Subject: First-aid robots for our indoor arenas

Hello,

Our venue team runs several large indoor sports halls. When somebody collapses, the nearest defibrillator is often too far away. We want a self-driving robot that guides visitors on a touch screen and carries first aid. It should be dressed as our mascot, a panda cut like a gemstone, glossy black on white, with no cables showing.

We need about 20 a year. Our own technicians will build and maintain them with ordinary hand tools. The battery should come out without dismantling the body. This is a mid-priced product: it may look good, but we watch the cost.

It carries our defibrillator (222 x 180 x 60 mm) and first-aid kit (205 x 80 x 105 mm), allowing 5 kg, in a drawer at the back. The drawer opens on call within 4 seconds and pushes with no more than 80 N. It must also open during an emergency stop, and by hand when the battery is flat. A hand leaning on the open drawer with 50 N must not tip the robot over.

It drives at 1.2 m/s on hard floors, over 4 mm door strips and 1:12 ramps. It must turn round in a 900 mm passage and stop by itself before stairs. If stranded, one person must be able to push it away. Please keep it under 1.6 m tall and 70 kg.

The screen is our standard 27 inch panel with VESA 100 mounting, its centre 0.9 to 1.1 m up. One hand should tilt it through at least 20 degrees with less than 50 N, but a 15 N press of a finger must not move it.

It should run 8 hours at an average of 105 W from a 25.2 V battery. Our docks charge overnight at 29.4 V and 5 A, through two spring contacts 106 and 150 mm above the floor. Docking may be 35 mm off to either side.

Regards,
Venue engineering

---

**What the arena asks of it**

I estimate 55 kg empty and 60 kg loaded, and use 620 N in the sums. A 1:12 ramp then pulls with 620 × 0.083 = 51 N. The hard cases are a hand on the open drawer, a stop before stairs, and a heavy screen that one hand must tilt.

| Choice | Option | At the brief's limits | Result |
|---|---|---|---|
| Running gear | Driven axle 128 mm behind the middle, one front castor | The screen's corner sweeps a 970 mm circle | Fails the 900 mm passage |
| | Driven axle in the middle, four castors | Sweeps 800 mm | Chosen |
| Screen tilt | Friction alone | It must hold 8.3 N m, so lifting takes 2 × 8.3 / 0.214 = 78 N | Over 50 N |
| | Spring plus friction | At most (6.2 + 1.6) / 0.214 = 36 N | Chosen |
| Drawer drive | 8 × 2 trapezoidal screw | Its 5° lead locks itself | No hand opening |
| | Rack and pinion | Can be driven backward | Chosen |

**Standing on a narrow foot**

The body is an egg 600 mm across that narrows toward the floor, so the castors can't stand wide. They go as far out as the shell covers them: 128 mm behind the axle and 192 mm ahead. The battery and a 10 mm steel base plate keep the weight low.

With the drawer 340 mm out, 50 N at its front gives 50 × 0.53 = 27 N m about the rear castors, about all they can take when swung the worst way. So a pair of 50 mm rollers stands at each end, 5 mm off the floor behind and 7 mm in front, where a ramp's foot meets them before the castors. They catch the body after a nod of 3 to 5 degrees backward or 5 to 12 forward, and pass over a 4 mm strip. Both ends have the same arm; a 2 mm shim lowers the rear one.

**Wheels that stay on the floor**

A rigid middle axle would hang over every dip. Each hub motor therefore sits in a milled carrier that slides on two 12 mm posts, 16 mm down and 7 mm up. Two springs of 41 N and the wheel's own weight press each tyre down with about 120 N. That leaves 380 N on the castors.

The tyre stands 46 mm outside the posts. In plain bushes, the friction from that overhang would eat about half the spring force, so I use linear ball bearings.

| Axis | Needs | Has |
|---|---|---|
| Drive wheel | 50 N to accelerate + 51 ramp + 12 rolling = 113 N, or 4.0 N m each | 4.5 N m rated; tyres grip to about 144 N |
| Wheel brakes | 51 N on the ramp | 2 × 2.5 N m / 0.07 m = 71 N |
| Drawer | Up to 30 N of slide detents + 5 N on a ramp | 0.45 N m / 12 mm = 37 N; limited to 70 N |
| Tilt | 6.2 N m leaned back, 8.3 upright | Spring 4.6 and 7.8; friction 6.2 |

**Stopping before the stairs**

Spring-applied brakes drop at a stop or a loss of power. With rolling drag they slow the robot at about 1.3 m/s², so it stops in 0.73 m, reaction included. Three drop sensors, 200 mm up and looking 12° down, see the floor about 0.98 m ahead of the front castors. That leaves some 250 mm. Square to the shell they would look 15.3° down, see 200 / tan 12° − 200 / tan 15.3° = 210 mm less far and leave only some 40 mm, so printed seats, bonded inside the service panel, aim them. The seats are round and go in thick side up; half a turn wrong, one would aim its sensor 18.6° down. So before the first drive each sensor must read 200 / sin 12° = 962 mm to a level floor, where a wrongly turned one reads about 200 / sin 18.6° = 627 mm. Down a 1:12 ramp the same brakes need about 1.6 m, so the controller holds the speed to 0.7 m/s there.

Three sonars and two normally closed contact edges also stop the drives, without the navigation computer. A latching switch lifts the brakes straight from the battery for pushing.

**Getting the defibrillator out**

The folded aluminium box is 310 mm long, and its slides travel 340 mm, so both items lift straight out. A 24-tooth, module 1 pinion at 100 rpm moves it at 125 mm/s. Holding the drawer button feeds the motor past the stop circuit. With a flat battery, fingers reach into a scoop in the shell, where 110 mm of the drawer front's rim is left out.

**A screen that stays where it is put**

The screen pivots 981 mm up on two 10 mm lugs that straddle two cheeks, welded to a 65 mm square post. A torsion spring hides between them. It goes in slack, and one M8 screw winds it by 35°, so nobody fights a loaded spring. Two laminate rings hold the setting: 2 × 280 N × 0.3 × 37 mm = 6.2 N m. An arc slot ends the tilt at 0 and 25°.

**Pieces for twenty robots a year**

Only the large shells repay a tool. The rest is cut, bent, printed or milled.

| Pieces | Material | Process, and what it asks |
|---|---|---|
| Three shells, service panel | ABS, 3 mm | Vacuum forming; openings routed or drilled afterwards |
| Decks | ABS | Routed sheet |
| Wells, flaps, charging block, drop sensor seats, drawer front, panda parts | PA12 | Powder printing; hollow parts need escape holes |
| Base plate, roller arms | Mild steel S235, 10 mm | Laser, tapped, zinc-plated |
| Upper plates, display frame, roller shim | Aluminium 5052-H32, 2 to 6 mm | Laser |
| Drawer box, rails, battery holder | Aluminium 5052-H32 | Laser and bend; inner radius of one thickness |
| Post, cheeks, flange | Aluminium 6061-T6 | Sawn and laser-cut, welded; pivot reamed afterwards |
| Tilt lugs | Aluminium 6061-T6 | Laser, grooved for the rings |
| Axle carriers, post cap | Aluminium 6061-T6 | Milling |
| Display housing | ABS | Milled from a slab; inside corners of 3.2 mm or more |
| Hoop | Spring steel bar, 22 × 3 | Ring-rolled |
| Springs | Spring steel | Wound |
| Rack; pinion | Acetal; brass C360 | Teeth cut |
| Dock contacts | Brass C260 | Laser, rolled, nickel-plated |

**Bought parts and leads**

Hub motors, castors, slides, bearings, battery, computers, sensors and panel are bought. Power and network leads rise inside the post and leave it below the pivot, with slack for the tilt. The cheeks reach 75 mm below the pivot, to hide that slack. Motor leads come up through the base plate and hang slack for the springing.

**Building and servicing**

Build from the base plate up: wheels, battery holder and boards, middle plate with cameras and drawer, then top plate and post. The shells follow. The display is built on the bench, hung on its pivot, and its spring wound last. The battery goes in from the front.

To change it, take out four panel screws, unplug the panel's sensors and contact edge, remove two keeper screws and unplug the battery. The display's rear covers slide off sideways while it hangs.

**Check against the brief**

| Target | Verdict |
|---|---|
| 20 a year, mid price | Processes suit it; not costed. The parts list must be priced before release, and I need your price limit |
| Hand tools, battery access | Met, once suppliers have welded the post and pressed in the sheet nuts; but the battery's power plug lies about 0.3 m in, behind the motor controller. Its lead still needs a connector in front of the battery, within a hand's reach |
| Defibrillator and kit, 5 kg | Met: 180 + 80 = 260 mm lie in 300 mm of length, 222 in 226 mm of width and 105 in 120 mm of depth; the slides are rated for 35 kg |
| Drawer in 4 s, under 80 N | Met: 2.7 s, limited to 70 N |
| Drawer during a stop; flat battery | Met during a stop, by the held button. By hand it isn't shown: the pull is up to 30 N of detents plus the drag of the 30:1 gear motor, so the hand force is to be tested |
| 50 N on the open drawer | To be tested. It may nod onto its rollers; I estimate 200 N to overturn it |
| 1.2 m/s, 1:12 ramp | The torque suffices on the flat and uphill; downhill the speed is held to 0.7 m/s. A ramp's two ends are to be tested. At its foot the floor rises 76 / 12 = 6.3 mm under the front rollers before the castors climb; they clear it with 7 mm, where 5 mm would strike. Over a crest the wheels need 6.6 mm of rise and have 7; with 4 the body would rock. The price is that the body leans farther, and nods up to 12° forward, before they catch it. Does 0.7 m/s downhill suit the venue? |
| 4 mm strips | To be tested; about 100 N of push needed |
| 900 mm passage | Met: 800 mm |
| Stops before stairs | To be tested; some 250 mm in hand on the flat, and slower on ramps. At 12° the drop sensors get a weaker echo than at 15°, which is to be tested on glossy floors |
| Pushed when stranded | Met while the battery has charge: with the brakes lifted it takes 12 N on the flat and 12 + 51 = 63 N up a ramp. A pack that has cut out needs the hand charger first; failing that, one person can push low on the shell against the brakes, with at least 71 + 12 = 83 N on the flat and at most 144 + 12 = 156 N, where the tyres slide. That push is to be tested, and the brakes checked after each one |
| Under 1.6 m, 70 kg | Met: 1,430 mm with the screen upright; about 55 kg, to be weighed |
| 27 inch, VESA 100, centre 0.9 to 1.1 m | Met: 0.98 to 1.02 m |
| Tilt 20°, under 50 N, firm at 15 N | 25°; 36 N and 21 N by calculation, friction to be tested |
| 8 h at 105 W | Missed: 882 Wh lasts 8.4 h to empty, but 7.6 h to the tenth kept for the brakes. The pack must grow to 47 Ah, to last 8 h even when worn to 80% (105 × 8 / (0.9 × 0.8 × 25.2) = 46.3); its fit is to be settled with the maker |
| Dock contacts, 35 mm either side; overnight | Contacts met: 41 mm of full-height strip each way. Overnight is open: 35 Ah / 5 A = 7 h, and 47 / 5 = 9.4 h with the larger pack, leave out the taper at the end of the charge and the robot's own draw. The full time must be worked out with the pack's maker; how many hours does your night give? |
| Gem-cut panda | Met in shape and colour: faceted black ears, eyes, paws, feet and tail on white. Printed PA12 is grainy, so the gloss asks for filling, sanding and a gloss paint, which must still be specified |
| No visible cables | Met by calculation. The leads' slack between post and screen hangs lowest with the screen upright: 124 mm of lead then spans 100 mm and sags 2 × √(100 × 24) / π = 31 mm, to 65 mm below the pivot. Cheeks of 45 mm would show it from the side; these reach 75 mm |

Several two-pin plugs on the power board would be alike, so their leads are labelled. A label won't prevent a mix-up in the stop circuit, so each plug must also be coded, by blanked ways in a larger housing, to fit only its own socket. The power board isn't drawn with such sockets yet.

The model that follows still has the 35 Ah pack. No robot may go into service before the larger one is in, the stop circuit's plugs are coded and every test named above is passed.

design.py (build123d, millimetres) builds the pieces and their assembly, and ends with product, the parts list, where each made piece names the folder of its shop programs. Its other words: bodies: what moves as one, the first standing still; joins: how the copies of a body hold; joints: a tree, each at 0 in the pose drawn; holds_by: the pair that keeps a setting, or hand, or load; stops: copies that meet at the end of a range; couples: gears, screws, belts and cables; rolls: how it runs on the floor; springs: their two ends; cables: drawn only; order: each copy with the way it comes from, and how far; show: about six seconds of the product at work; along: threaded on before the wire is fixed; carries: the load of its use; yearly: how many are made in a year; spec: the ratings, loads, sizes and flows of such a product; drives: what moves each axis; tools: tool points with their payload. Part 1 of 4:

FILE: design.py
"""Self-driving first-aid robot with a panda display. It drives toward +y; the drawer opens toward -y."""

import math
from functools import cache

from build123d import *


# Shells
BODY_R, FLANK_R, EQUATOR, WALL = 300, 455, 320, 3
BELLY_Z, BELLY_FILLET = 30, 20
DECK_Z, DECK_R, DECK_T, RIM_FILLET, RIM_DRAFT = 575, 205, 5, 10, 4
GAP, BOND, PANE_PLAY = 0.6, 0.1, 0.2  # between covers; in a glued joint; round the lens
SEAM_LOW, SEAM_HIGH, RAMP_FOOT, RAMP_TOP, RAMP_FOOT_R, RAMP_TOP_R = 265, 327, 228, 188, 8, 15
DECK_SEAM_Y, DECK_SEAM_R = 6, 248
LIGHT_Z, LIGHT_H, LIGHT_ANGLE, LENS_R, LENS_T = 295, 16, 35.5, 299.5, 3
PORT_ANGLE, PORT_Z, PORT_HOLE = -47, 205, 16.5
CAMERA_ANGLES, CAMERA_Z, CAMERA_BASELINE, WINDOW_D, WINDOW_T, WINDOW_LAP = (45, 90, 135), 234, 50, 24, 2, 3
SERVICE_Y, SERVICE_LOW, SERVICE_SCREW_Y, SERVICE_LUG_Z, SERVICE_LUG = 130, 40, 142, (140, 190), (30, 84, 6.5)  # the panel before the battery
BLOCK_ANGLES, BLOCK_W, BLOCK_IN, BLOCK_MAGNET_R, BLOCK_SCREW_R = (45, 90, 135, -10, -65, -115, -170), 20, 168, 177, 194
MAGNET_D, MAGNET_T = 10, 3
SCOOP_L, SCOOP_FLAT, SCOOP_R, SCOOP_Y, SCOOP_Z, SCOOP_EDGE = 70, 30, 30, -301, 367, 5  # the finger scoop under the drawer's front: half its length and half its straight middle
TAB_ANGLES, FRONT_TAB_ANGLES, TAB_W, TAB_H, TAB_T = (0, 180, -28, -152), (62, 118), 40, 40, 3

# Sensors in the front, which stop the drives without the navigation computer
SONAR_ANGLES, SONAR_Z = (60, 90, 120), 400  # they find glass, and what hangs at the display's height
FINDER_ANGLES, FINDER_Z, FINDER_DIP = (70, 90, 110), 200, 12  # they see the floor far enough ahead for the brakes to drop and stop the robot
FINDER_SINK, FINDER_SEAT = 4, (32, 20)  # the seat that aims a drop sensor: its diameter, and that of the hole for the sensor's head
EDGE_R, EDGE_LEAD_D, EDGE_LEAD_IN = 9, 6, 3  # half-round contact edges; the lead leaves so many degrees from an edge's left end
UPPER_EDGE, LOWER_EDGE = (EQUATOR, 75), (120, 52)  # height, and angle to each side of the front

# Switch wells and their flaps
WELL_ANGLES, WELL_IN, WELL_W, WELL_WALL, WELL_FLOOR, WELL_CORNER = (-149, -31), 166, 77, 2, 556, 3
WELL_MID, WELL_SCREW_Y, BUTTON_Y, BUTTON_D = 186.5, 32, (-8, 16), 16
FINGER_X, FINGER_D, FINGER_FLOOR = 212, 22, 560  # the notch in the rim, by which a finger gets under the flap
FLAP_T, FLAP_W, FLAP_OPEN, FLAP_PIN, FLAP_PIN_L = 2.5, 71, 98, 2.5, 10
CATCH_X, CATCH_Y, CATCH, STRIKER_D, STRIKER_L = 199, 5, (7, 8, 10), 3, 9
WELL_BACK = WELL_IN + 2 * WELL_WALL
FLAP_X, FLAP_Z = WELL_BACK + FLAP_T * math.tan(math.radians(FLAP_OPEN / 2)), DECK_Z - FLAP_T  # the open flap leans on the well's back edge

# Charging block
DOCK_W, DOCK_H, DOCK_Z, DOCK_CORNER, DOCK_WALL = 101, 64, 128, 4, 4
DOCK_SCREW_X, DOCK_BOSS_D, DOCK_SEAT, DOCK_LEAD_D = 30, 11, 236, 18
DOCK_EYE_X, DOCK_EYE_D = 13, 5
DOCK_SENSOR, DOCK_SENSOR_Y, FLOOR_SENSOR, FLOOR_SENSOR_AT = (36, 12, 8), -293, (20, 12, 6), (-24, -276)
CONTACT_L, CONTACT_H, CONTACT_T, CONTACT_PITCH, CONTACT_R = 92, 9, 2, 44, 301
STUD_L, STUD_FOOT = 16, (5.5, 0.8)
STUD_WASHER, STUD_NUT_H, STUD_SPRING = (9, 0.8), 3.2, (9, 0.5)  # the lead's ring is clamped between two nuts, so no plastic carries its pressure
RING_D, RING_T, RING_REACH, RING_BEND, BARREL_D, BARREL_L = 8, 0.8, 8.5, 60, 4.5, 8

# Frame: three plates on pillars
BASE_Z, BASE_T, BASE_R = 103, 10, 239
MIDDLE_Z, MIDDLE_T, MIDDLE_R, MIDDLE_FLAT = 350, 4, 270, -266  # its flat clears the finger scoop
TOP_Z, TOP_T, TOP_R = 526, 6, 228
BASE_TOP, MIDDLE_TOP, TOP_TOP = BASE_Z + BASE_T, MIDDLE_Z + MIDDLE_T, TOP_Z + TOP_T
PILLAR_D, PILLAR_TAP = 20, 18
LOWER_PILLARS = [(sx * 172, sy * 92) for sx in (-1, 1) for sy in (-1, 1)]
UPPER_PILLARS = [(sx * x, y) for sx in (-1, 1) for x, y in ((150, -150), (175, 40), (160, 135))]
BELLY_POSTS = [(s * 90, y) for s in (-1, 1) for y in (-50, 75)] + [(0, -150), (0, 100)]
BUSH_HOLE, MIDDLE_BUSHES, TOP_BUSH = 30, [(-195, 125), (195, 125), (-200, -125), (200, -125)], (55, 135)
BRACKET_T, BRACKET_W, BRACKET_HEEL, BRACKET_SCREW_R, BRACKET_SCREW_Y = 3, 44, 200, 212, 12
CAMERA_SEAT, CAMERA_SIZE, CAMERA_SCREW_Y, CAMERA_FOOT_R, CAMERA_TOE = 244, (30, 90, 26), 15, 257, 268
DOCK_BRACKET_W, DOCK_NOTCH = 76, (20, 15)

# Drive wheels and their springing
TRACK, WHEEL_D, TYRE_W, RIM_D, AXLE_D, AXLE_FLAT = 400, 140, 44, 110, 16, 6
AXLE_Z = WHEEL_D / 2
DROOP, BUMP = 16, 7  # a wheel follows a dip far, but rises little, so that it soon props a body that leans
GUIDE_X, GUIDE_Y, GUIDE_D, GUIDE_L, GUIDE_THREAD, GUIDE_TAP = 154, 46, 12, 106, 16, 16
GUIDE_SEAT, GUIDE_SPIGOT, GUIDE_WASHER = 10, (9.95, 7), (17, 3)
CARRIER_T, CARRIER_W, CARRIER_LOW, CARRIER_H, CLAMP_W, CLAMP_LOW = 32, 136, 72, 40, 48, -5.5
BEARING_D, BEARING_L, COLLAR, COLLAR_T, COLLAR_PITCH, COLLAR_SINK = 21, 57, (42, 27), 6, 32, 4.1  # linear ball bearing LMH12L
BEARING_SEAT, COLLAR_TAP = BEARING_D + 0.1, 10
CAP_T, CAP_SCREWS, CAP_TAP = 8, [(sx * 9, sy * 16) for sx in (-1, 1) for sy in (-1, 1)], 12
SPRING_D, SPRING_WIRE, SPRING_COILS, SPRING_FREE = 19, 1.6, 8, 57  # each tyre presses with 120 N, which leaves 380 N on the castors
SPRING_Z, BRIDGE_Z = AXLE_Z + CARRIER_LOW + CARRIER_H + COLLAR_T, BASE_TOP + GUIDE_L
SPRING_L, BRIDGE_T, STOP_WASHER_T = BRIDGE_Z - SPRING_Z, 5, 2
CASTOR_REAR, CASTOR_FRONT = (118, -128), (92, 192)  # as far out as the shell covers them
CASTORS = [(s * x, y) for x, y in (CASTOR_REAR, CASTOR_FRONT) for s in (-1, 1)]
CASTOR_D, CASTOR_W, CASTOR_TRAIL, CASTOR_PLATE, CASTOR_PLATE_T, CASTOR_PITCH, CASTOR_HEAD = 75, 22, 22, 52, 3, 40, 42
CASTOR_HOLES = [(sx * CASTOR_PITCH / 2, sy * CASTOR_PITCH / 2) for sx in (-1, 1) for sy in (-1, 1)]
WHEEL_ROOM, CASTOR_ROOM, CASTOR_ROOM_ENDS = (56, 152), 128, (232, 243)  # the flank passes over a castor beyond these radii, rear and front

# Anti-tip rollers, a pair at each end: they run clear of the floor, and catch the body when it nods by a few degrees
ROLLER_YS, ROLLER_D, ROLLER_W, ROLLER_GAPS = (-205, 246), 50, 20, (5, 7)  # the rear pair stands under the charging block; the front pair clears a ramp's foot
ROLLER_HUB, ROLLER_FLANGE, ROLLER_ROOM = 12, (16, 1), (78, 56)
ROLLER_ZS, SHIM_T = [gap + ROLLER_D / 2 for gap in ROLLER_GAPS], ROLLER_GAPS[1] - ROLLER_GAPS[0]
ARM_T, ARM_W, ARM_REACH, ARM_EYE, ARM_PITCH, ARM_TAP = 10, 36, 26, 12, 20, 14
SINK_D = 13.44  # for ISO 10642 M6: the battery slides out over these screws

# Battery and boards
BATTERY, BATTERY_PLAY, BATTERY_Y = (166, 210, 105), 1, -40  # it lies aft, against the display's weight
HANDLE, HANDLE_BAR, HANDLE_Z = (84, 30), 7, 62
PAD, PAD_T, PAD_SQUEEZED, LINING, LINING_T = (70, 34), 6, 4, (160, 200), 3
HOLDER_T, HOLDER_L, HOLDER_FOOT, HOLDER_LIP, HOLDER_NOTCH = 2, 204, 26, (140, 25), (60, 14)
HOLDER_H = BATTERY[2] + BATTERY_PLAY + LINING_T
HOLDER_SCREWS = [(sx * 101, y) for sx in (-1, 1) for y in (-85, 45)]
KEEPER_Y, KEEPER_W, KEEPER_H, KEEPER_FOOT = BATTERY_Y + BATTERY[1] / 2 + PAD_SQUEEZED, 130, 46, 34
KEEPER_SCREWS = [(s * 54, KEEPER_Y + 24) for s in (-1, 1)]
STANDOFF_L, BOARD_T, BOARD_EDGE = 12, 1.6, 5
SHELF_Z, CONTROL_Z = BASE_TOP + HOLDER_H + STANDOFF_L, MIDDLE_Z + STANDOFF_L
POWER_BOARD, POWER_AT, FUSES = (150, 108), (0, BATTERY_Y - 44), [(-40, 39), (12.5, 6), (-49, -1)]
DRIVER, DRIVER_AT = (150, 80), (0, BATTERY_Y + 58)
CONTROL_BOARD, CONTROL_AT = (70, 100), (205, -35)
COMPUTER, COMPUTER_AT, COMPUTER_HOLES = (130, 110, 48), (0, 180), [(sx * 72, sy * 35) for sx in (-1, 1) for sy in (-1, 1)]
CONVERTER, CONVERTER_AT, CONVERTER_HOLES = (74, 74, 32), (-205, -30), [(0, -44), (0, 44)]
POWER_PLUGS = {"battery": (-62, 38), "motors": (62, 38), "converter": (-62, -43), "control": (62, -43), "dock": (-12, -43), "socket": (12, -43), "power": (-37, -43),
               "stop": (37, -43), "interlock": (49, -43), "chain": (34, -30), "right brake": (54, -30), "left brake": (54, -20), "enable": (54, -10),
               "push": (27, -6), "upper edge": (-27, -24), "lower edge": (-27, -34)}
CONTROL_PLUGS = {"supply": (-16, -42), "drawer": (0, -42), "light": (16, -42), "ends": (-13, 42), "link": (11, 42), "button": (26, 22), "chain": (28, -14), "sensors": (-28, 22),
                 "sonars": (-28, 7), "finders": (-28, -24)}

# Drawer
OPENING_W, OPENING_H, OPENING_Z, OPENING_R, FRONT_GAP, FRONT_EDGE = 278, 152, 436, 18, 1, 1.5
BOX_W, BOX_L, BOX_H, BOX_T, BOX_Y, BOX_Z, BOX_CORNER = 236, 310, 126, 1.5, -74, 374, 6
BOX_LIP, BOX_RETURN, BOX_RETURN_LOW, BOX_GRIP = 14, 40, 20, (60, 48)  # the outer end, and the finger cut-outs beside the kit
BOX_END, STROKE = BOX_Y - BOX_L / 2, 340  # the whole box comes out of the shell
SETTING, FRONT_HOLE, WASHER_T = 7, 6, 1  # slots set the rails' distance, the rack's mesh and the tilt lugs' distance, wide holes the front's gap
FRONT_SCREWS, FRONT_BOSS_D, FRONT_GRIP = [(sx * 90, z) for sx in (-1, 1) for z in (405, 475)], 12, 110
SLIDE_H, SLIDE_T, SLIDE_L, SLIDE_Z = 35, 12.7, 450, 425  # 35 mm ball-bearing slide with three-quarter extension
SLIDE_Y, SLIDE_SCREWS, BOX_SCREWS, ACCESS_D = BOX_END + SLIDE_L / 2, (-192, 0, 192), (-176, -64, 64), 9  # from the slide's middle
RAIL_T, RAIL_H, RAIL_FOOT, RAIL_SCREWS = 2, 91, 30, (-190, 0, 190)
RAIL_X = BOX_W / 2 + SLIDE_T
RAIL_SCREW_X = RAIL_X - 21
MODULE, PINION_TEETH, BACKLASH, PINION_Y, PINION_W, HUB_D, HUB_L, SHAFT_D = 1, 24, 0.1, -244, 7, 18, 8, 6
RACK_W, RACK_H, RACK_L, RACK_GAPS, RACK_SCREWS, RACK_SCREW_X = 16, 10, 364, 115, (-135, 0, 135), -2
PINION_X, PINION_Z = RACK_W / 2 - MODULE + MODULE * PINION_TEETH / 2, MIDDLE_TOP + 1.5
MOTOR_HOLES = [(sx * 9.9, sy * 9.9) for sx in (-1, 1) for sy in (-1, 1)]  # PCD 28
GUARD, GUARD_ROOM, GUARD_ROOF, GUARD_PLAY, GUARD_SEAT = (42, 42), 35, 1.5, (1, 1.5), 4  # the hood over the pinion; its play to the rack and to the box
GUARD_SCREWS = [(PINION_X + 25, PINION_Y + s * 9) for s in (-1, 1)]
REED_OFFSET = 8  # at each end of the stroke the magnet stops so far short of the reed's middle, where the field along the blades is strongest
REED, REED_HOLES, REED_FLANGE, REED_MAGNET = (6, 23, 6), [(-7, -7), (-7, 7)], 3, (6, 3)  # under the rack, which carries their magnet
LINER_T, NEST_T, AED, AED_Y, KIT, KIT_Y = 4, 10, (222, 180, 60), -57, (205, 80, 105), 93

# Post and tilt joint
POST_W, POST_WALL, POST_CORNER, POST_Y, POST_TOP = 65, 3, 9, -20, 1149  # square tube
FLANGE, FLANGE_T, FLANGE_HOLES = (130, 115), 8, [(sx * 50, sy * 40) for sx in (-1, 1) for sy in (-1, 1)]
POST_Z, GUSSET_T, GUSSET_L = TOP_TOP + FLANGE_T, 5, 22
POST_HOLE_D, POST_HOLE_LOW, POST_HOLE_HIGH = 20, 557, 950
DECK_SCREW_Z = 581  # the heads of two screws in the post's sides keep the rear deck down
CAP_H, CAP_SPIGOT, CAP_CORNER, CAP_FILLET = 27, 16, 15.5, 15
PIVOT_Y, PIVOT_Z, PIVOT_HOLE, TILT = 62, 981, 8.2, 25
CHEEK_R, CHEEK_T, CHEEK_TAIL, CHEEK_TAIL_H = 45, 5, 80, 56
CHEEK_APRON = (32, 75)  # its reach forward and down from the pivot; it hides the leads' slack
FRICTION_D, FRICTION_BORE, FRICTION_T, FRICTION_SINK, FRICTION_LEAD = 78, 70, 2, 1, 0.8
DISC_SPRING_T = 0.9  # as fitted: the disc springs draw the lugs in and press the rings, which hold 6.2 N m
BALANCE_WIRE, BALANCE_R, BALANCE_PITCH, BALANCE_COILS, BALANCE_X, BALANCE_LEG = 4.5, 14, 4.7, 6, 14, 80
BALANCE_WOUND = 35  # degrees: the spring gives 4.6 N m tilted back and 7.8 N m upright, where the display's weight asks 6.2 and 8.3
WINDER, WINDER_OUT, WINDER_SCREW_L = (18, 20, 10), 10, 50  # a lug on the post's front, whose screw winds the spring
STOP_PIN, STOP_R, SLOT_PLAY = 6, 31, 0.2
LUG_R, LUG_T, LUG_REACH, LUG_SCREWS, LUG_TAP = 41, 10, 50, (-28, 0, 28), 14
LUG_X = POST_W / 2 + CHEEK_T + FRICTION_T - FRICTION_SINK + LUG_T / 2
LUG_OUT = LUG_X + LUG_T / 2

# Display, seen from its front: x across, y up, z from the rear cover toward the glass
CASE, CASE_R, CASE_D, CASE_EDGE = (656, 428), 45, 50, 2
STEP, STEP_R, STEP_D = (584, 352), 14, 25
COVER, COVER_R, COVER_T = (572, 342), 10, 1.5
HALF_SCREWS = [(278, -164), (278, 0), (278, 164), (143, -164), (143, 164)]
STRIP_W, STRIP_SCREWS = 56, [(0, -164), (0, 164)]  # the cover's middle, behind the post
COVER_SCREWS = STRIP_SCREWS + [(sx * x, y) for sx in (-1, 1) for x, y in HALF_SCREWS]
BAY, BAY_R = (540, 312), 12
GLASS, GLASS_T, TAPE_T = (638, 376), 2, 1
PANEL, PANEL_T, PANEL_Z, PANEL_ROOM = (613, 356), 14, 33, (620, 362)  # 27 inch
FRAME, FRAME_T, FRAME_Z = (568, 338), 4, 23
FRAME_WINDOWS = ((190, 20, 140, 220), (-165, 65, 105, 130), (-190, -50, 140, 80), (-12, 133, 64, 30), (0, -120, 160, 54))  # the middle stays whole, for the lugs
LEG_HOLE, LEG_PASS = 6, 9  # for the balance spring's leg, in the frame and in the cover
FRAME_SCREWS = [(sx * x, sy * 163) for sx in (-1, 1) for sy in (-1, 1) for x in (90, 220)]
VESA = [(sx * 50, sy * 50) for sx in (-1, 1) for sy in (-1, 1)]  # VESA 100
PLAYER, PLAYER_AT, PLAYER_HOLES = (130, 100, 18), (-165, 50), [(sx * 71, sy * 40) for sx in (-1, 1) for sy in (-1, 1)]
SPEAKER, SPEAKERS, SPEAKER_HOLES = (100, 44, 20), [(-170, -130), (170, -130)], [(-56, 0), (56, 0)]
SOUND_D, SOUND_PITCH, SOUND_Z, LEAD_HOLE_Y = 8, 16, 13, -26
LEAD_D, LEAD_PITCH, LEAD_CLAMP, LEAD_CLAMP_AT = 5, 10, (12, 22, 14), (-70, -72)
POD_W, POD_Y, POD_SCREWS = 80, 199, [(sx * 32, z) for sx in (-1, 1) for z in (32, 43)]
POD_VENTS, POD_VENT_Y, CALL_CAMERA, CALL_LENS_X = ((-9, 2.5), (0, 3.5), (9, 2.5)), 208.5, (44, 11, 16), 11
HATCH, HATCH_Y, HATCH_R, HATCH_SCREWS, DUCT_W = (37, 27), 192, 3, [(-14, 194), (14, 194)], 18
HOOP_R, HOOP_T, HOOP_W, HOOP_Y, HOOP_Z = 207, 3, 22, 176.5, 13
HOOP_EDGE = 0.5  # the flat bar is sold with rounded edges
HOOP_FOOT, HOOP_FOOT_W, HOOP_END_ANGLE, HOOP_END_PITCH, EAR_ANGLES = 14, 12, 2.2, 13, (44, 55)
FOOT_HOLE_D, FOOT_HOLE_DEPTH = 2.5, 2.5  # in the back of the hoop's feet
EDGE_BREAK = 0.3  # on the cut edges of the rear covers, too fine to be drawn
MILL_R = 3.2  # inside corners of the housing

# Ornaments: outlines on their middle planes
EAR = [(169, 304), (180, 308), (208, 340), (212, 357), (209, 377), (202, 389), (187, 407), (181, 426), (172, 418), (151, 449), (136, 421), (125, 430), (122, 415), (103, 387), (97, 364), (118, 316)]
EYE = [(62, 191), (118, 191), (131, 212), (130, 232), (110, 266), (95, 281), (87, 269), (73, 281), (57, 304), (45, 287), (41, 242), (51, 211)]
EAR_CENTRE, EAR_T, EYE_CENTRE, EYE_T, PAW_T = (155, 365), 46, (80, 235), 38, 54  # thicknesses
EYE_Z, EYE_SCREWS = 58, [(76, 198), (120, 207)]
PAWS = {
    "left": ([(284, 214), (309, 228), (318, 252), (305, 270), (273, 284), (239, 282), (209, 267), (201, 249), (207, 229), (230, 215)], 256),
    "right": ([(-184, 209), (-168, 226), (-178, 247), (-215, 263), (-252, 262), (-287, 247), (-298, 224), (-288, 210), (-250, 201), (-214, 201)], -229),
}
PAW_Z, PAW_SCREW_Y, PAW_PITCH, PAW_CLIP_W = 52, 201, 25, 44
FOOT_X, FOOT_Y, FOOT_RISE, FOOT_RINGS, FOOT_PITCH = 143, 100, 32, ((0, 37), (39, 31), (65, 0)), 26
TAIL_R, TAIL_OUT, TAIL_Z = 46, 20, 647
RIVET_NUT_D, RIVET_NUT_L, RIVET_NUT_HEAD, TAIL_RECESS = 7, 10, (10, 1), 1.3

CLEAR = {2: 2.4, 3: 3.4, 4: 4.5, 5: 5.5, 6: 6.6, 8: 9}
PITCH = {2: 0.4, 3: 0.5, 4: 0.7, 5: 0.8, 6: 1, 8: 1.25}
CLINCH_HOLE, INSERT_DEPTH = {3: 4.2, 4: 5.4}, {3: 5.5, 4: 8}
UP, DOWN = (Align.CENTER, Align.CENTER, Align.MIN), (Align.CENTER, Align.CENTER, Align.MAX)
FLIP = Rot(180, 0, 0)


def sin(angle):
    return math.sin(math.radians(angle))


def cos(angle):
    return math.cos(math.radians(angle))


def facing(point, way):
    """A place whose z axis points that way."""
    return Plane(point, z_dir=way).location


def level(points, z, centre=(0, 0)):
    return [Pos(centre[0] + x, centre[1] + y, z) for x, y in points]


def turned(points, angles):
    return [(x * cos(a) - y * sin(a), x * sin(a) + y * cos(a)) for a in angles for x, y in points]


def corner_holes(size):
    return [(sx * (size[0] / 2 - BOARD_EDGE), sy * (size[1] / 2 - BOARD_EDGE)) for sx in (-1, 1) for sy in (-1, 1)]


def holes(places, d, depth):
    """Holes that go down from each place."""
    with Locations(*places):
        Cylinder(d / 2, depth, align=DOWN, mode=Mode.SUBTRACT)


def tapped(places, d, depth):
    """Blind threads, their core drilled three pitches deeper."""
    holes(places, d, depth)
    holes(places, d - PITCH[d], depth + 3 * PITCH[d])


def circles(points, d, centre=(0, 0)):
    with Locations(*[(centre[0] + x, centre[1] + y) for x, y in points]):
        Circle(d / 2, mode=Mode.SUBTRACT)


def slots(places, d, depth):
    """Slots along x, in which a screw can be set."""
    with BuildPart(mode=Mode.PRIVATE) as slot:
        with BuildSketch():
            SlotOverall(SETTING, d)
        extrude(amount=-depth)
    with Locations(*places):
        add(slot.part, mode=Mode.SUBTRACT)


def folded(line, t):
    """Section of a sheet whose middle runs through these corners, bent on an inner radius of one thickness."""
    points = [Vector(p) for p in line]
    normals = [(b - a).normalized().rotate(Axis.Z, 90) for a, b in zip(points, points[1:])]
    mitres = [normals[0], *((a + b) / (1 + a.dot(b)) for a, b in zip(normals, normals[1:])), normals[-1]]
    with BuildSketch() as section:
        Polygon(*[p - m * t / 2 for p, m in zip(points, mitres)], *[p + m * t / 2 for p, m in zip(points, mitres)][::-1], align=None)
        for p, m, a, b in zip(points[1:], mitres[1:], normals, normals[1:]):
            inward = math.copysign(1, a.cross(b).Z)
            fillet(section.vertices().sort_by_distance(p + m * inward * t / 2)[0], t)
            fillet(section.vertices().sort_by_distance(p - m * inward * t / 2)[0], 2 * t)
    return section.sketch


# ---------------------------------------------------------------- shells


def flank(z, inset=0):
    """Radius of the body at this height."""
    return math.sqrt((FLANK_R - inset) ** 2 - (z - EQUATOR) ** 2) - FLANK_R + BODY_R


def on_shell(angle, z, inset=0):
    """A place on the body's flank, with z pointing out of it."""
    slope = math.degrees(math.asin((z - EQUATOR) / FLANK_R))
    return Rot(0, 0, angle) * Pos(flank(z), 0, z) * Rot(0, 90 - slope, 0) * Pos(0, 0, -inset)


def finder_place(angle):
    """Where a drop sensor's head bears; it looks less steeply down than the shell faces there."""
    return Rot(0, 0, angle) * Pos(flank(FINDER_Z), 0, FINDER_Z) * Rot(0, 90 + FINDER_DIP, 0) * Pos(0, 0, -FINDER_SINK)


@cache
def egg_profile(inset=0):
    low, high, slope = BELLY_Z + inset, DECK_Z - inset, math.tan(math.radians(RIM_DRAFT))
    rim = high - (flank(high, inset) - DECK_R) * slope
    with BuildSketch() as profile:
        with BuildLine():
            ThreePointArc((flank(low, inset), low), (BODY_R - inset, EQUATOR), (flank(rim, inset), rim))
            Polyline((flank(rim, inset), rim), (0, rim + flank(rim, inset) * slope), (0, low), (flank(low, inset), low))
        make_face()
        fillet(profile.vertices().sort_by_distance((BODY_R, low))[0], BELLY_FILLET - inset)
        fillet(profile.vertices().sort_by_distance((BODY_R, rim))[0], RIM_FILLET - inset)
    return profile.sketch


@cache
def egg(inset=0):
    """The body's outer form, or what lies that far inside it."""
    with BuildPart() as body:
        revolve(Plane.XZ * egg_profile(inset), Axis.Z)
    return body.part


@cache
def skin():
    with BuildPart() as shell:
        add(egg())
        add(egg(WALL), mode=Mode.SUBTRACT)
    return shell.part


@cache
def seam_step(gap=0):
    """Rear view of the tongue by which the seam steps up under the drawer."""
    foot, top, low, high = RAMP_FOOT + gap / 2, RAMP_TOP + gap / 2, SEAM_LOW + gap, SEAM_HIGH + gap
    with BuildSketch() as step:
        Polygon((foot + 30, low - 20), (foot + 30, low), (foot, low), (top, high), (-top, high), (-foot, low), (-foot - 30, low), (-foot - 30, low - 20), align=None)
        fillet(step.vertices().filter_by(lambda v: abs(abs(v.X) - top) < 0.1), RAMP_TOP_R + gap)
        fillet(step.vertices().filter_by(lambda v: abs(abs(v.X) - foot) < 0.1), RAMP_FOOT_R - gap)
    return step.sketch


@cache
def belly_openings():
    """For the rear castors, the drive wheels and the rear rollers."""
    with BuildSketch() as openings:
        for x, y in CASTORS[:2]:
            with BuildSketch(mode=Mode.PRIVATE) as swivel:
                with Locations(Pos(x, y) * Rot(0, 0, math.degrees(math.atan2(y, x)))):
                    Circle(CASTOR_ROOM / 2)
                Circle(CASTOR_ROOM_ENDS[0], mode=Mode.INTERSECT)
                fillet(swivel.vertices(), 12)
            add(swivel.sketch)
        with GridLocations(TRACK, 0, 2, 1):
            RectangleRounded(*WHEEL_ROOM, 12)
        with Locations((0, ROLLER_YS[0])):
            RectangleRounded(*ROLLER_ROOM, 10)
    return openings.sketch


@cache
def front_opening():
    """For the front castors, and the rollers between them."""
    with BuildSketch() as opening:
        with Locations((0, CASTOR_FRONT[1])):
            SlotCenterToCenter(2 * CASTOR_FRONT[0], CASTOR_ROOM)
        Circle(CASTOR_ROOM_ENDS[1], mode=Mode.INTERSECT)
        fillet(opening.vertices().group_by(Axis.Y)[-1], 12)
    return opening.sketch


@cache
def scoop(inset=0):
    """What the finger scoop takes out of the body, or out of what lies that far inside it."""
    with BuildPart() as hollow:
        with BuildSketch(Plane.XZ.offset(-SCOOP_Y)):
            with Locations((0, SCOOP_Z)):
                Rectangle(2 * SCOOP_FLAT, 2 * (SCOOP_R + inset))
                with GridLocations(2 * SCOOP_FLAT, 0, 2, 1):
                    Ellipse(SCOOP_L - SCOOP_FLAT + inset, SCOOP_R + inset)
                Rectangle(3 * SCOOP_L, 2 * SCOOP_R, align=(Align.CENTER, Align.MAX), mode=Mode.SUBTRACT)
        revolve(axis=Axis((0, SCOOP_Y, SCOOP_Z), (1, 0, 0)))
    return hollow.part


def scooped_egg(inset=0):
    with BuildPart() as body:
        add(egg(inset))
        add(scoop(inset), mode=Mode.SUBTRACT)
        fillet(body.edges(Select.LAST).filter_by(GeomType.BSPLINE), SCOOP_EDGE - inset)
    return body.part


def arc_strip(radius, t, height, angle):
    """A round-ended strip on a circle about z; its ends' centres lie that angle to each side of -y."""
    with BuildPart() as strip:
        with BuildSketch(Plane.XZ.rotated((0, 0, -90 - angle))):
            with Locations((radius - t / 2, 0)):
                Rectangle(t + 2, height)
        revolve(axis=Axis.Z, revolution_arc=2 * angle)
        with Locations(*[Rot(0, 0, -90 + side * angle) * Pos(radius - t / 2, 0, 0) * Rot(0, 90, 0) for side in (-1, 1)]):
            Cylinder(height / 2, t + 2)
        Cylinder(radius, 2 * height, mode=Mode.INTERSECT)
        Cylinder(radius - t, 2 * height, mode=Mode.SUBTRACT)
    return strip.part


WINDOW_SPREAD = math.degrees(math.asin(CAMERA_BASELINE / 2 / flank(CAMERA_Z)))
WINDOWS = [on_shell(angle + side * WINDOW_SPREAD, CAMERA_Z) for angle in CAMERA_ANGLES for side in (-1, 1)]
WINDOW_SAG = (WINDOW_D / 2 + WINDOW_LAP) ** 2 / (2 * (BODY_R - WALL))  # of the wall behind a flat window
SERVICE_PLACES = [(90 + side * math.degrees(math.acos(SERVICE_SCREW_Y / flank(z))), z) for z in SERVICE_LUG_Z for side in (-1, 1)]
SERVICE_SCREWS = [on_shell(angle, z) for angle, z in SERVICE_PLACES]
PORT = on_shell(PORT_ANGLE, PORT_Z)
SONARS, FINDERS = [on_shell(a, SONAR_Z) for a in SONAR_ANGLES], [finder_place(a) for a in FINDER_ANGLES]
UPPER_EDGE_LEAD, LOWER_EDGE_LEAD = (on_shell(90 + span - EDGE_LEAD_IN, z) for z, span in (UPPER_EDGE, LOWER_EDGE))
DOCK_HOLES = [(-DOCK_SCREW_X, DOCK_BOSS_D + 1), (DOCK_SCREW_X, DOCK_BOSS_D + 1), (0, DOCK_LEAD_D)]


def make_lower_shell():
    with BuildPart() as above:
        with Locations((0, 0, SEAM_LOW)):
            Box(700, 700, 400, align=UP)
        extrude(Plane.XZ * seam_step(), 400, dir=(0, -1, 0), mode=Mode.SUBTRACT)
    with BuildPart() as shell:
        add(skin())
        add(above.part, mode=Mode.SUBTRACT)
        split(bisect_by=Plane.XZ.offset(-SERVICE_Y))
        extrude(belly_openings(), 120, dir=(0, 0, 1), mode=Mode.SUBTRACT)
        holes(level(BELLY_POSTS, BELLY_Z + 5), CLEAR[5], 10)
        add(Pos(0, 0, LIGHT_Z) * arc_strip(BODY_R + 2, 8, LIGHT_H, LIGHT_ANGLE), mode=Mode.SUBTRACT)
        holes([PORT * Pos(0, 0, 2)], PORT_HOLE, 10)
        for x, d in DOCK_HOLES:
            holes([facing((x, -BODY_R, DOCK_Z), (0, -1, 0))], d, 70)
    return shell.part


def make_service_panel():
    """The front of the lower shell; behind it are the cameras, the battery, the fuses and the motor controller."""
    with BuildPart() as panel:
        add(skin())
        with Locations((0, SERVICE_Y + GAP + 100, SERVICE_LOW)):
            Box(700, 200, SEAM_LOW - SERVICE_LOW, align=UP, mode=Mode.INTERSECT)
        extrude(front_opening(), 120, dir=(0, 0, 1), mode=Mode.SUBTRACT)
        holes([place * Pos(0, 0, 2) for place in WINDOWS], WINDOW_D, 10)
        holes([place * Pos(0, 0, 10) for place in FINDERS], FINDER_SEAT[1], 20)
        holes([LOWER_EDGE_LEAD * Pos(0, 0, 2)], EDGE_LEAD_D, 10)
        holes([place * Pos(0, 0, 2) for place in SERVICE_SCREWS], CLEAR[5], 10)
    return panel.part


def make_panel_lug(z):
    """Bonded inside the lower shell's front edge while the service panel, which is screwed to it, holds it in place."""
    with BuildPart() as lug:
        with BuildSketch(on_shell(0, z)):
            RectangleRounded(*SERVICE_LUG[:2], 5)
        extrude(amount=-20)
        add(egg(WALL + BOND), mode=Mode.INTERSECT)
        add(egg(WALL + BOND + SERVICE_LUG[2]), mode=Mode.SUBTRACT)
        holes([on_shell(0, z)], 5, 20)
    return lug.part


def make_lower_panel_lug():
    return make_panel_lug(SERVICE_LUG_Z[0])


def make_upper_panel_lug():
    return make_panel_lug(SERVICE_LUG_Z[1])


def make_sensor_seat():
    """Bonded inside the service panel, it aims a drop sensor, whose head and nut clamp it."""
    place = finder_place(0)
    with BuildPart() as seat:
        with Locations(place * Pos(0, 0, -WALL - 0.2)):
            Cylinder(FINDER_SEAT[0] / 2, 20, align=UP)
        add(egg(WALL + BOND), mode=Mode.INTERSECT)
        holes([place * Pos(0, 0, 10)], FINDER_SEAT[1], 10)
        holes([place], PORT_HOLE, 10)
    return seat.part


def upper_half(side, form):
    with BuildPart() as half:
        add(form())
        add(form(WALL), mode=Mode.SUBTRACT)
        with Locations((0, side * (200 + GAP / 2), SEAM_LOW + GAP)):
            Box(700, 400, 400, align=UP, mode=Mode.INTERSECT)
        holes([Pos(0, 0, DECK_Z + 30)], 2 * (DECK_R + GAP), 50)
    return half.part


@cache
def drawer_opening(gap=0):
    with BuildSketch() as opening:
        with Locations((0, OPENING_Z)):
            RectangleRounded(OPENING_W - 2 * gap, OPENING_H - 2 * gap, OPENING_R - gap)
    return opening.sketch


FINGER_NOTCHES = turned([(FINGER_X, 0)], WELL_ANGLES)


def make_front_shell():
    with BuildPart() as shell:
        add(upper_half(1, egg))
        holes([place * Pos(0, 0, 2) for place in SONARS], PORT_HOLE, 10)
        holes([UPPER_EDGE_LEAD * Pos(0, 0, 2)], EDGE_LEAD_D, 10)
    return shell.part


def make_rear_shell():
    with BuildPart() as shell:
        add(upper_half(-1, scooped_egg))
        extrude(Plane.XZ * seam_step(GAP), 400, dir=(0, -1, 0), mode=Mode.SUBTRACT)
        extrude(Plane.XZ * drawer_opening(), 400, dir=(0, -1, 0), mode=Mode.SUBTRACT)
        holes(level(FINGER_NOTCHES, DECK_Z), FINGER_D, DECK_Z - FINGER_FLOOR)
    return shell.part


def deck_outline(front):
    """The deck parts on an arc that passes the post's front."""
    with BuildSketch() as outline:
        Circle(DECK_R)
        with Locations((0, DECK_SEAM_Y + DECK_SEAM_R)):
            Circle(DECK_SEAM_R + (-GAP if front else GAP) / 2, mode=Mode.INTERSECT if front else Mode.SUBTRACT)
        with Locations((0, POST_Y if front else POST_Y + POST_W / 2)):
            RectangleRounded(POST_W + 2 * GAP, POST_W * (1 if front else 2) + 2 * GAP, POST_CORNER + GAP, mode=Mode.SUBTRACT)
        if not front:
            with Locations(*[Rot(0, 0, angle) * Pos(WELL_IN + 30, 0) for angle in WELL_ANGLES]):
                RectangleRounded(60 + GAP, WELL_W + GAP, WELL_CORNER + GAP / 2, mode=Mode.SUBTRACT)
    return outline.sketch


def deck_magnets(front):
    return [(BLOCK_MAGNET_R * cos(a), BLOCK_MAGNET_R * sin(a)) for a in BLOCK_ANGLES if (a > 0) == front]


FOOT_SCREWS = [(sx * FOOT_X + k * FOOT_PITCH / 2, FOOT_Y) for sx in (-1, 1) for k in (-1, 1)]


def make_deck(front):
    with BuildPart() as deck:
        extrude(deck_outline(front), DECK_T, dir=(0, 0, 1))
        holes(level(deck_magnets(front), MAGNET_T), MAGNET_D + BOND, MAGNET_T)
        if front:
            holes(level(FOOT_SCREWS, DECK_T), 4, DECK_T)
    return deck.part


def make_front_deck():
    return make_deck(True)


def make_rear_deck():
    return make_deck(False)


def make_rim_block():
    """The ledge for the deck. It is screwed to the top plate first, and the shell is bonded to it there, on shims that set the seams."""
    top = DECK_Z - DECK_T
    with BuildPart() as block:
        with BuildSketch(Plane.XZ):
            Polygon((BLOCK_SCREW_R - 10, TOP_TOP), (BODY_R, TOP_TOP), (BODY_R, top), (BLOCK_IN, top), (BLOCK_IN, top - 8), (BLOCK_SCREW_R - 10, top - 24), align=None)
        extrude(amount=BLOCK_W / 2, both=True)
        add(egg(WALL + BOND), mode=Mode.INTERSECT)
        holes([Pos(BLOCK_MAGNET_R, 0, top)], MAGNET_D + 2 * BOND, MAGNET_T)
        holes([Pos(BLOCK_SCREW_R, 0, top)], CLEAR[4], top - TOP_TOP)
        holes([Pos(BLOCK_SCREW_R, 0, top)], 9, top - TOP_TOP - 8)
    return block.part


def make_seam_tab():
    """Bonded inside one shell's edge, it backs the other shell across the seam."""
    with BuildPart() as tab:
        with BuildSketch(Plane.YZ.offset(BODY_R - 30)):
            with Locations((0, SEAM_LOW - 4)):
                RectangleRounded(TAB_W, TAB_H, 5)
        extrude(amount=40)
        add(egg(WALL + BOND), mode=Mode.INTERSECT)
        add(egg(WALL + BOND + TAB_T), mode=Mode.SUBTRACT)
    return tab.part


def make_switch_well():
    with BuildPart() as cup:
        with Locations((FINGER_X, 0, FINGER_FLOOR - WELL_WALL)):
            Cylinder(FINGER_D / 2 + WELL_WALL, DECK_Z - FINGER_FLOOR, align=UP)
        add(egg(WALL + GAP), mode=Mode.INTERSECT)
    with BuildPart() as well:
        with BuildSketch(Plane.XY.offset(TOP_TOP)):
            with Locations((WELL_IN + 30, 0)):
                RectangleRounded(60, WELL_W, WELL_CORNER)
            Circle(DECK_R, mode=Mode.INTERSECT)
        extrude(amount=DECK_Z - TOP_TOP)
        add(cup.part)
        with BuildSketch(Plane.XY.offset(WELL_FLOOR)):
            with Locations((WELL_BACK + 30, 0)):
                Rectangle(60, FLAP_W + GAP)
            Circle(DECK_R - WELL_WALL, mode=Mode.INTERSECT)
        extrude(amount=30, mode=Mode.SUBTRACT)
        with Locations((DECK_R, 0, FLAP_Z)):
            Box(30, FLAP_W + GAP, 5, align=UP, mode=Mode.SUBTRACT)
        with Locations((WELL_MID, 0, TOP_TOP)):
            Box(60, 2 * WELL_SCREW_Y - 8, WELL_FLOOR - 3 - TOP_TOP, align=UP, mode=Mode.SUBTRACT)
        holes([Pos(FINGER_X, 0, DECK_Z)], FINGER_D, DECK_Z - FINGER_FLOOR)
        holes([Pos(WELL_MID, y, WELL_FLOOR) for y in BUTTON_Y], BUTTON_D + 0.3, 5)
        holes([Pos(WELL_MID, s * WELL_SCREW_Y, WELL_FLOOR) for s in (-1, 1)], CLEAR[4], 30)
        holes([facing((FLAP_X, WELL_W / 2, FLAP_Z), (0, 1, 0))], FLAP_PIN + 0.3, WELL_W)
    return well.part


def make_flap():
    """About its hinge line."""
    with BuildPart() as flap:
        with BuildSketch():
            with Locations((30, 0)):
                Rectangle(60, FLAP_W)
            with Locations((-FLAP_X, 0)):
                Circle(DECK_R, mode=Mode.INTERSECT)
        extrude(amount=FLAP_T)
        Cylinder(FLAP_T, FLAP_W, rotation=(90, 0, 0))
        holes([facing((0, s * WELL_W / 2, 0), (0, s, 0)) for s in (-1, 1)], FLAP_PIN + BOND, FLAP_PIN_L)
    return flap.part


def make_light_lens():
    return arc_strip(LENS_R, LENS_T, LIGHT_H - 2 * PANE_PLAY, LIGHT_ANGLE)


def make_camera_window():
    """It laps its hole from the inside."""
    with BuildPart() as window:
        Cylinder(WINDOW_D / 2 + WINDOW_LAP, WINDOW_T, align=UP)
    return window.part


CONTACT_ANGLE = math.degrees((CONTACT_L - CONTACT_H) / 2 / CONTACT_R)
CONTACT_LEVELS = (DOCK_Z - CONTACT_PITCH / 2, DOCK_Z + CONTACT_PITCH / 2)
DOCK_BOSSES = [facing((s * DOCK_SCREW_X, -DOCK_SEAT, DOCK_Z), (0, 1, 0)) for s in (-1, 1)]
DOCK_SENSOR_SEAT = Pos(0, DOCK_SENSOR_Y, DOCK_Z) * Rot(-90, 0, 0)
FLOOR_SENSOR_SEAT = Pos(*FLOOR_SENSOR_AT, DOCK_Z - DOCK_H / 2 + DOCK_WALL)


def make_contact():
    return arc_strip(CONTACT_R, CONTACT_T, CONTACT_H, CONTACT_ANGLE)


def make_charging_block():
    with BuildPart() as room:
        with BuildSketch(Plane.XZ):
            with Locations((0, DOCK_Z)):
                RectangleRounded(DOCK_W - 2 * DOCK_WALL, DOCK_H - 2 * DOCK_WALL, 1)
        extrude(amount=BODY_R)
        Cylinder(BODY_R - DOCK_WALL - 1, 2 * EQUATOR, mode=Mode.INTERSECT)
    with BuildPart() as block:
        with BuildSketch(Plane.XZ):
            with Locations((0, DOCK_Z)):
                RectangleRounded(DOCK_W, DOCK_H, DOCK_CORNER)
        extrude(amount=BODY_R + 5)
        Cylinder(BODY_R, 2 * EQUATOR, mode=Mode.INTERSECT)
        fillet(block.faces().sort_by(Axis.Y)[0].edges(), 1.5)
        add(room.part, mode=Mode.SUBTRACT)
        add(egg(-GAP / 2), mode=Mode.SUBTRACT)
        with Locations(*DOCK_BOSSES):
            Cylinder(DOCK_BOSS_D / 2, BODY_R - DOCK_SEAT - DOCK_WALL, align=DOWN)
        holes(DOCK_BOSSES, 5, INSERT_DEPTH[4])
        with Locations(DOCK_SENSOR_SEAT):
            Box(DOCK_SENSOR[0] + 2, DOCK_SENSOR[1] + 2, DOCK_WALL, align=DOWN)
        holes([DOCK_SENSOR_SEAT * Pos(s * DOCK_EYE_X, 0, 0) for s in (-1, 1)] + [FLOOR_SENSOR_SEAT], DOCK_EYE_D, 10)
        for z in CONTACT_LEVELS:
            add(Pos(0, 0, z) * arc_strip(CONTACT_R + 1, CONTACT_T + 1, CONTACT_H + GAP, CONTACT_ANGLE), mode=Mode.SUBTRACT)
            holes([facing((0, -BODY_R, z), (0, -1, 0))], CLEAR[4], 10)
            holes([facing((0, -BODY_R, z), (0, -1, 0))], STUD_FOOT[0] + 0.5, STUD_FOOT[1] + 1.2)
    return block.part


# ---------------------------------------------------------------- frame and wheels

GUIDES = [(sx * GUIDE_X, sy * GUIDE_Y) for sx in (-1, 1) for sy in (-1, 1)]
BRACKET_HOLES, CAMERA_FOOT_HOLES = ([(r, s * BRACKET_SCREW_Y) for s in (-1, 1)] for r in (BRACKET_SCREW_R, CAMERA_FOOT_R))
CASTOR_TURNS = [math.degrees(math.atan2(y, x)) if y > 0 else 0 for x, y in CASTORS]  # the front plates lie square to the base plate's rim
CASTOR_SCREWS = [(x + u, y + v) for (x, y), a in zip(CASTORS, CASTOR_TURNS) for u, v in turned(CASTOR_HOLES, [a])]
ARM_SCREWS = [(0, y - math.copysign(ARM_REACH, y) + s * ARM_PITCH / 2) for y in ROLLER_YS for s in (-1, 1)]
BRACKET_SCREWS, CAMERA_FEET = turned(BRACKET_HOLES, [-90]), turned(CAMERA_FOOT_HOLES, CAMERA_ANGLES)
BASE_THREADS = CASTOR_SCREWS + HOLDER_SCREWS + KEEPER_SCREWS + BELLY_POSTS + BRACKET_SCREWS  # M5
BLOCK_SCREWS = turned([(BLOCK_SCREW_R, 0)], BLOCK_ANGLES)
WELL_SCREWS = turned([(WELL_MID, s * WELL_SCREW_Y) for s in (-1, 1)], WELL_ANGLES)
TOP_THREADS = BLOCK_SCREWS + WELL_SCREWS  # M4
RAIL_FEET = [(s * RAIL_SCREW_X, SLIDE_Y + y) for s in (-1, 1) for y in RAIL_SCREWS]
REED_PLACES = [(RACK_SCREW_X, BOX_Y + s * (STROKE / 2 + REED_OFFSET)) for s in (-1, 1)]
REED_FEET = [(x + u, y + v) for x, y in REED_PLACES for u, v in REED_HOLES]
MIDDLE_THREADS = REED_FEET + GUARD_SCREWS  # M3
COMPUTER_FEET = [(COMPUTER_AT[0] + x, COMPUTER_AT[1] + y) for x, y in COMPUTER_HOLES]

CONVERTER_FEET = [(CONVERTER_AT[0] + x, CONVERTER_AT[1] + y) for x, y in CONVERTER_HOLES]
MIDDLE_NUTS = RAIL_FEET + COMPUTER_FEET + CONVERTER_FEET
SHELF_POSTS = [(at[0] + x, at[1] + y) for size, at in ((POWER_BOARD, POWER_AT), (DRIVER, DRIVER_AT)) for x, y in corner_holes(size)]


def make_base_plate():
    with BuildPart() as plate:
        with BuildSketch():
            Circle(BASE_R)
            with GridLocations(TRACK + 46, 0, 2, 1):
                RectangleRounded(100, WHEEL_ROOM[1] + 4, 6, mode=Mode.SUBTRACT)
            with GridLocations(2 * GUIDE_X, 0, 2, 1):
                RectangleRounded(92, CLAMP_W + 8, 6, mode=Mode.SUBTRACT)
            circles(GUIDES, GUIDE_SEAT)
            circles(LOWER_PILLARS + ARM_SCREWS, CLEAR[6])
            circles(BASE_THREADS, 5)
        extrude(amount=BASE_T)
        with Locations(*level(ARM_SCREWS, BASE_T)):
            Cone(CLEAR[6] / 2, SINK_D / 2, (SINK_D - CLEAR[6]) / 2, align=DOWN, mode=Mode.SUBTRACT)
    return plate.part


ARM_H = BASE_Z - ROLLER_ZS[1]
ARM_THREADS = [facing((s * ARM_PITCH / 2 - ARM_REACH, ARM_H, ARM_T / 2), (0, 1, 0)) for s in (-1, 1)]


def make_roller_arm():
    """About the rollers' axle, x outward and y up; its top bears on the base plate's underside, or at the rear on a shim."""
    with BuildPart() as arm:
        with BuildSketch() as outline:
            Polygon((ARM_EYE, -ARM_EYE), (ARM_EYE, ARM_EYE), (ARM_W / 2 - ARM_REACH, ARM_H - ARM_TAP), (ARM_W / 2 - ARM_REACH, ARM_H),
                    (-ARM_W / 2 - ARM_REACH, ARM_H), (-ARM_W / 2 - ARM_REACH, ARM_H - 2 * ARM_TAP), (-ARM_EYE, -ARM_EYE), align=None)
            fillet(outline.vertices().filter_by(lambda v: v.Y < ARM_H - 1), ARM_T)
            circles([(0, 0)], CLEAR[6])
        extrude(amount=ARM_T)
        tapped(ARM_THREADS, 6, ARM_TAP)
    return arm.part


def make_roller_shim():
    """It lowers the rear arm."""
    with BuildPart() as shim:
        with BuildSketch():
            Rectangle(ARM_T, ARM_W)
            circles([(0, s * ARM_PITCH / 2) for s in (-1, 1)], CLEAR[6])
        extrude(amount=SHIM_T)
    return shim.part


def make_middle_plate():
    with BuildPart() as plate:
        with BuildSketch():
            Circle(MIDDLE_R)
            with Locations((0, MIDDLE_FLAT)):
                Rectangle(MIDDLE_R, 20, align=(Align.CENTER, Align.MAX), mode=Mode.SUBTRACT)
            circles(LOWER_PILLARS + UPPER_PILLARS, CLEAR[6])
            circles(MIDDLE_BUSHES, BUSH_HOLE)
            circles(MIDDLE_NUTS, CLINCH_HOLE[4])
            circles(CAMERA_FEET, CLEAR[4])
            circles(corner_holes(CONTROL_BOARD), CLINCH_HOLE[3], CONTROL_AT)
            circles([(PINION_X, PINION_Y)], 16.2)
            circles(MOTOR_HOLES, CLEAR[3], (PINION_X, PINION_Y))
            circles(MIDDLE_THREADS, 3)
        extrude(amount=MIDDLE_T)
    return plate.part


def make_top_plate():
    with BuildPart() as plate:
        with BuildSketch():
            Circle(TOP_R)
            with Locations(*[Rot(0, 0, angle) * Pos(WELL_MID, sum(BUTTON_Y) / 2) for angle in WELL_ANGLES]):
                SlotCenterToCenter(BUTTON_Y[1] - BUTTON_Y[0], 20, rotation=90, mode=Mode.SUBTRACT)
            circles([(-105, -100), (105, -100), (-40, 125)], 60)
            circles([TOP_BUSH], BUSH_HOLE)
            circles(UPPER_PILLARS, CLEAR[6])
            circles(FLANGE_HOLES, CLEAR[8], (0, POST_Y))
            circles(TOP_THREADS, 4)
        extrude(amount=TOP_T)
    return plate.part


def make_pillar(length):
    with BuildPart() as pillar:
        Cylinder(PILLAR_D / 2, length, align=UP)
        chamfer(pillar.edges().filter_by(GeomType.CIRCLE), 0.5)
        tapped([Pos(0, 0, length), FLIP], 6, PILLAR_TAP)
    return pillar.part


def make_lower_pillar():
    return make_pillar(MIDDLE_Z - BASE_TOP)


def make_upper_pillar():
    return make_pillar(TOP_Z - MIDDLE_TOP)


def make_camera_bracket():
    """It hangs under the middle plate; z points down."""
    upright, drop = CAMERA_SEAT - BRACKET_T / 2, MIDDLE_Z - CAMERA_Z
    with BuildPart() as bracket:
        extrude(Plane.XZ * folded([(CAMERA_TOE, BRACKET_T / 2), (upright, BRACKET_T / 2), (upright, drop + 12)], BRACKET_T), BRACKET_W / 2, both=True)
        holes(level(CAMERA_FOOT_HOLES, BRACKET_T), CLINCH_HOLE[4], BRACKET_T)
        holes([facing((CAMERA_SEAT, s * CAMERA_SCREW_Y, drop), (1, 0, 0)) for s in (-1, 1)], CLEAR[3], BRACKET_T)
    return bracket.part


def make_dock_bracket():
    """The leads of the charging block pass through its notch."""
    upright, rise = DOCK_SEAT - BRACKET_T / 2, DOCK_Z - BASE_TOP
    with BuildPart() as bracket:
        extrude(Plane.XZ * folded([(BRACKET_HEEL, BRACKET_T / 2), (upright, BRACKET_T / 2), (upright, rise + 9)], BRACKET_T), DOCK_BRACKET_W / 2, both=True)
        with BuildSketch(Plane.YZ.offset(DOCK_SEAT)):
            with Locations((0, rise + 9)):
                RectangleRounded(DOCK_NOTCH[0], 2 * DOCK_NOTCH[1], 4)
        extrude(amount=-BRACKET_T, mode=Mode.SUBTRACT)
        holes(level(BRACKET_HOLES, BRACKET_T), CLEAR[5], BRACKET_T)
        holes([facing((DOCK_SEAT, s * DOCK_SCREW_X, rise), (1, 0, 0)) for s in (-1, 1)], CLEAR[4], BRACKET_T)
    return bracket.part


COLLAR_SCREWS = [(0, s * GUIDE_Y + k * COLLAR_PITCH / 2) for s in (-1, 1) for k in (-1, 1)]


def make_axle_carrier():
    """About the axle's middle; the axle's flat stands 0.5 out of the groove, so that the cap squeezes it."""
    top = CARRIER_LOW + CARRIER_H
    with BuildPart() as carrier:
        with BuildSketch(Plane.YZ):
            with Locations((0, CARRIER_LOW + CARRIER_H / 2)):
                Rectangle(CARRIER_W, CARRIER_H)
            with Locations((0, (CARRIER_LOW + CLAMP_LOW) / 2)):
                Rectangle(CLAMP_W, CARRIER_LOW - CLAMP_LOW)
            with Locations((0, -10)):
                SlotCenterToCenter(20, AXLE_D, rotation=90, mode=Mode.SUBTRACT)
        extrude(amount=CARRIER_T / 2, both=True)
        holes([Pos(0, s * GUIDE_Y, top) for s in (-1, 1)], BEARING_SEAT, CARRIER_H)
        chamfer(carrier.edges().group_by(Axis.Z)[-1].filter_by(GeomType.CIRCLE), 0.5)
        tapped(level(COLLAR_SCREWS, top), 4, COLLAR_TAP)
        tapped([place * FLIP for place in level(CAP_SCREWS, CLAMP_LOW)], 5, CAP_TAP)
    return carrier.part


def make_axle_cap():
    with BuildPart() as cap:
        with BuildSketch():
            RectangleRounded(CARRIER_T + 2, CLAMP_W + 2, 3)
            circles(CAP_SCREWS, CLEAR[5])
        extrude(amount=CAP_T)
    return cap.part


GUIDE_RELIEF = (6, 3)


def make_guide_post():
    """Its spigot stands in a reamed hole of the base plate."""
    (neck, width), (spigot, low) = GUIDE_RELIEF, GUIDE_SPIGOT
    end = GUIDE_L + GUIDE_THREAD
    with BuildPart() as post:
        with BuildSketch(Plane.XZ):
            Polygon((0, -low), (spigot / 2 - 0.5, -low), (spigot / 2, 0.5 - low), (spigot / 2, 0), (GUIDE_D / 2, 0), (GUIDE_D / 2, GUIDE_L - 0.5), (GUIDE_D / 2 - 0.5, GUIDE_L),
                    (neck / 2, GUIDE_L), (neck / 2, GUIDE_L + width), (4, GUIDE_L + width), (4, end - 1), (3, end), (0, end), align=None)
        revolve(axis=Axis.Z)
        tapped([Pos(0, 0, -low) * FLIP], 6, GUIDE_TAP)
    return post.part


def make_ring(outside, bore, t):
    with BuildPart() as ring:
        Cylinder(outside / 2, t, align=UP)
        holes([Pos(0, 0, t)], bore, t)
    return ring.part


def make_wheel_spring():
    return make_ring(SPRING_D, SPRING_D - 2 * SPRING_WIRE, SPRING_L)


def make_stop_washer():
    return make_ring(24, GUIDE_D + 0.2, STOP_WASHER_T)


def make_spring_bridge():
    with BuildPart() as bridge:
        with BuildSketch():
            SlotCenterToCenter(2 * GUIDE_Y, 26, rotation=90)
            circles([(0, -GUIDE_Y), (0, GUIDE_Y)], 8.4)
            circles([(0, 0)], CLEAR[6])
        extrude(amount=BRIDGE_T)
    return bridge.part


def make_battery_holder():
    """A tunnel that is open to the front, about the underside of its top, which is the shelf for the power board and the motor controller."""
    t, (lip_w, lip_h) = HOLDER_T, HOLDER_LIP
    leg, lip, foot = BATTERY[0] / 2 + BATTERY_PLAY + t / 2, -(BATTERY[1] + t) / 2, t / 2 - HOLDER_H
    with BuildPart() as holder:
        extrude(Plane.XZ * folded([(-leg - HOLDER_FOOT, foot), (-leg, foot), (-leg, t / 2), (leg, t / 2), (leg, foot), (leg + HOLDER_FOOT, foot)], t), HOLDER_L / 2, both=True)
        extrude(Plane.YZ * folded([(lip, -lip_h), (lip, t / 2), (0, t / 2)], t), lip_w / 2, both=True)
        with BuildSketch(Plane.XY.offset(-HOLDER_H)):
            with Locations((0, -BATTERY_Y)), GridLocations(2 * (leg + HOLDER_FOOT), 0, 2, 1):
                RectangleRounded(2 * HOLDER_NOTCH[1], HOLDER_NOTCH[0], 6)
        extrude(amount=t, mode=Mode.SUBTRACT)
        holes(level(SHELF_POSTS, t, (0, -BATTERY_Y)), CLINCH_HOLE[3], t)
        holes(level(HOLDER_SCREWS, t - HOLDER_H, (0, -BATTERY_Y)), CLEAR[5], t)
    return holder.part


def make_battery_keeper():
    """Its pad presses the battery against the holder's lip."""
    upright = KEEPER_Y + BRACKET_T / 2
    with BuildPart() as keeper:
        extrude(Plane.YZ * folded([(KEEPER_Y + KEEPER_FOOT, BRACKET_T / 2), (upright, BRACKET_T / 2), (upright, KEEPER_H)], BRACKET_T), KEEPER_W / 2, both=True)
        holes(level(KEEPER_SCREWS, BRACKET_T), CLEAR[5], BRACKET_T)
    return keeper.part


def make_pad(size, t):
    with BuildPart() as pad:
        with BuildSketch():
            RectangleRounded(*size, 5)
        extrude(amount=t)
    return pad.part


def make_battery_pad():
    return make_pad(PAD, PAD_T)


def make_holder_lining():
    return make_pad(LINING, LINING_T)


def make_board(size, pegs=()):
    with BuildPart() as board:
        with BuildSketch():
            Rectangle(*size)
            circles(corner_holes(size), 3.2)
            if pegs:
                circles(pegs, 2.4)
        extrude(amount=BOARD_T)
    return board.part


def make_power_board():
    return make_board(POWER_BOARD, FUSES)


def make_control_board():
    return make_board(CONTROL_BOARD)


# ---------------------------------------------------------------- drawer

RAIL_HOLES = [facing((RAIL_T, y, SLIDE_Z - MIDDLE_TOP), (1, 0, 0)) for y in SLIDE_SCREWS]
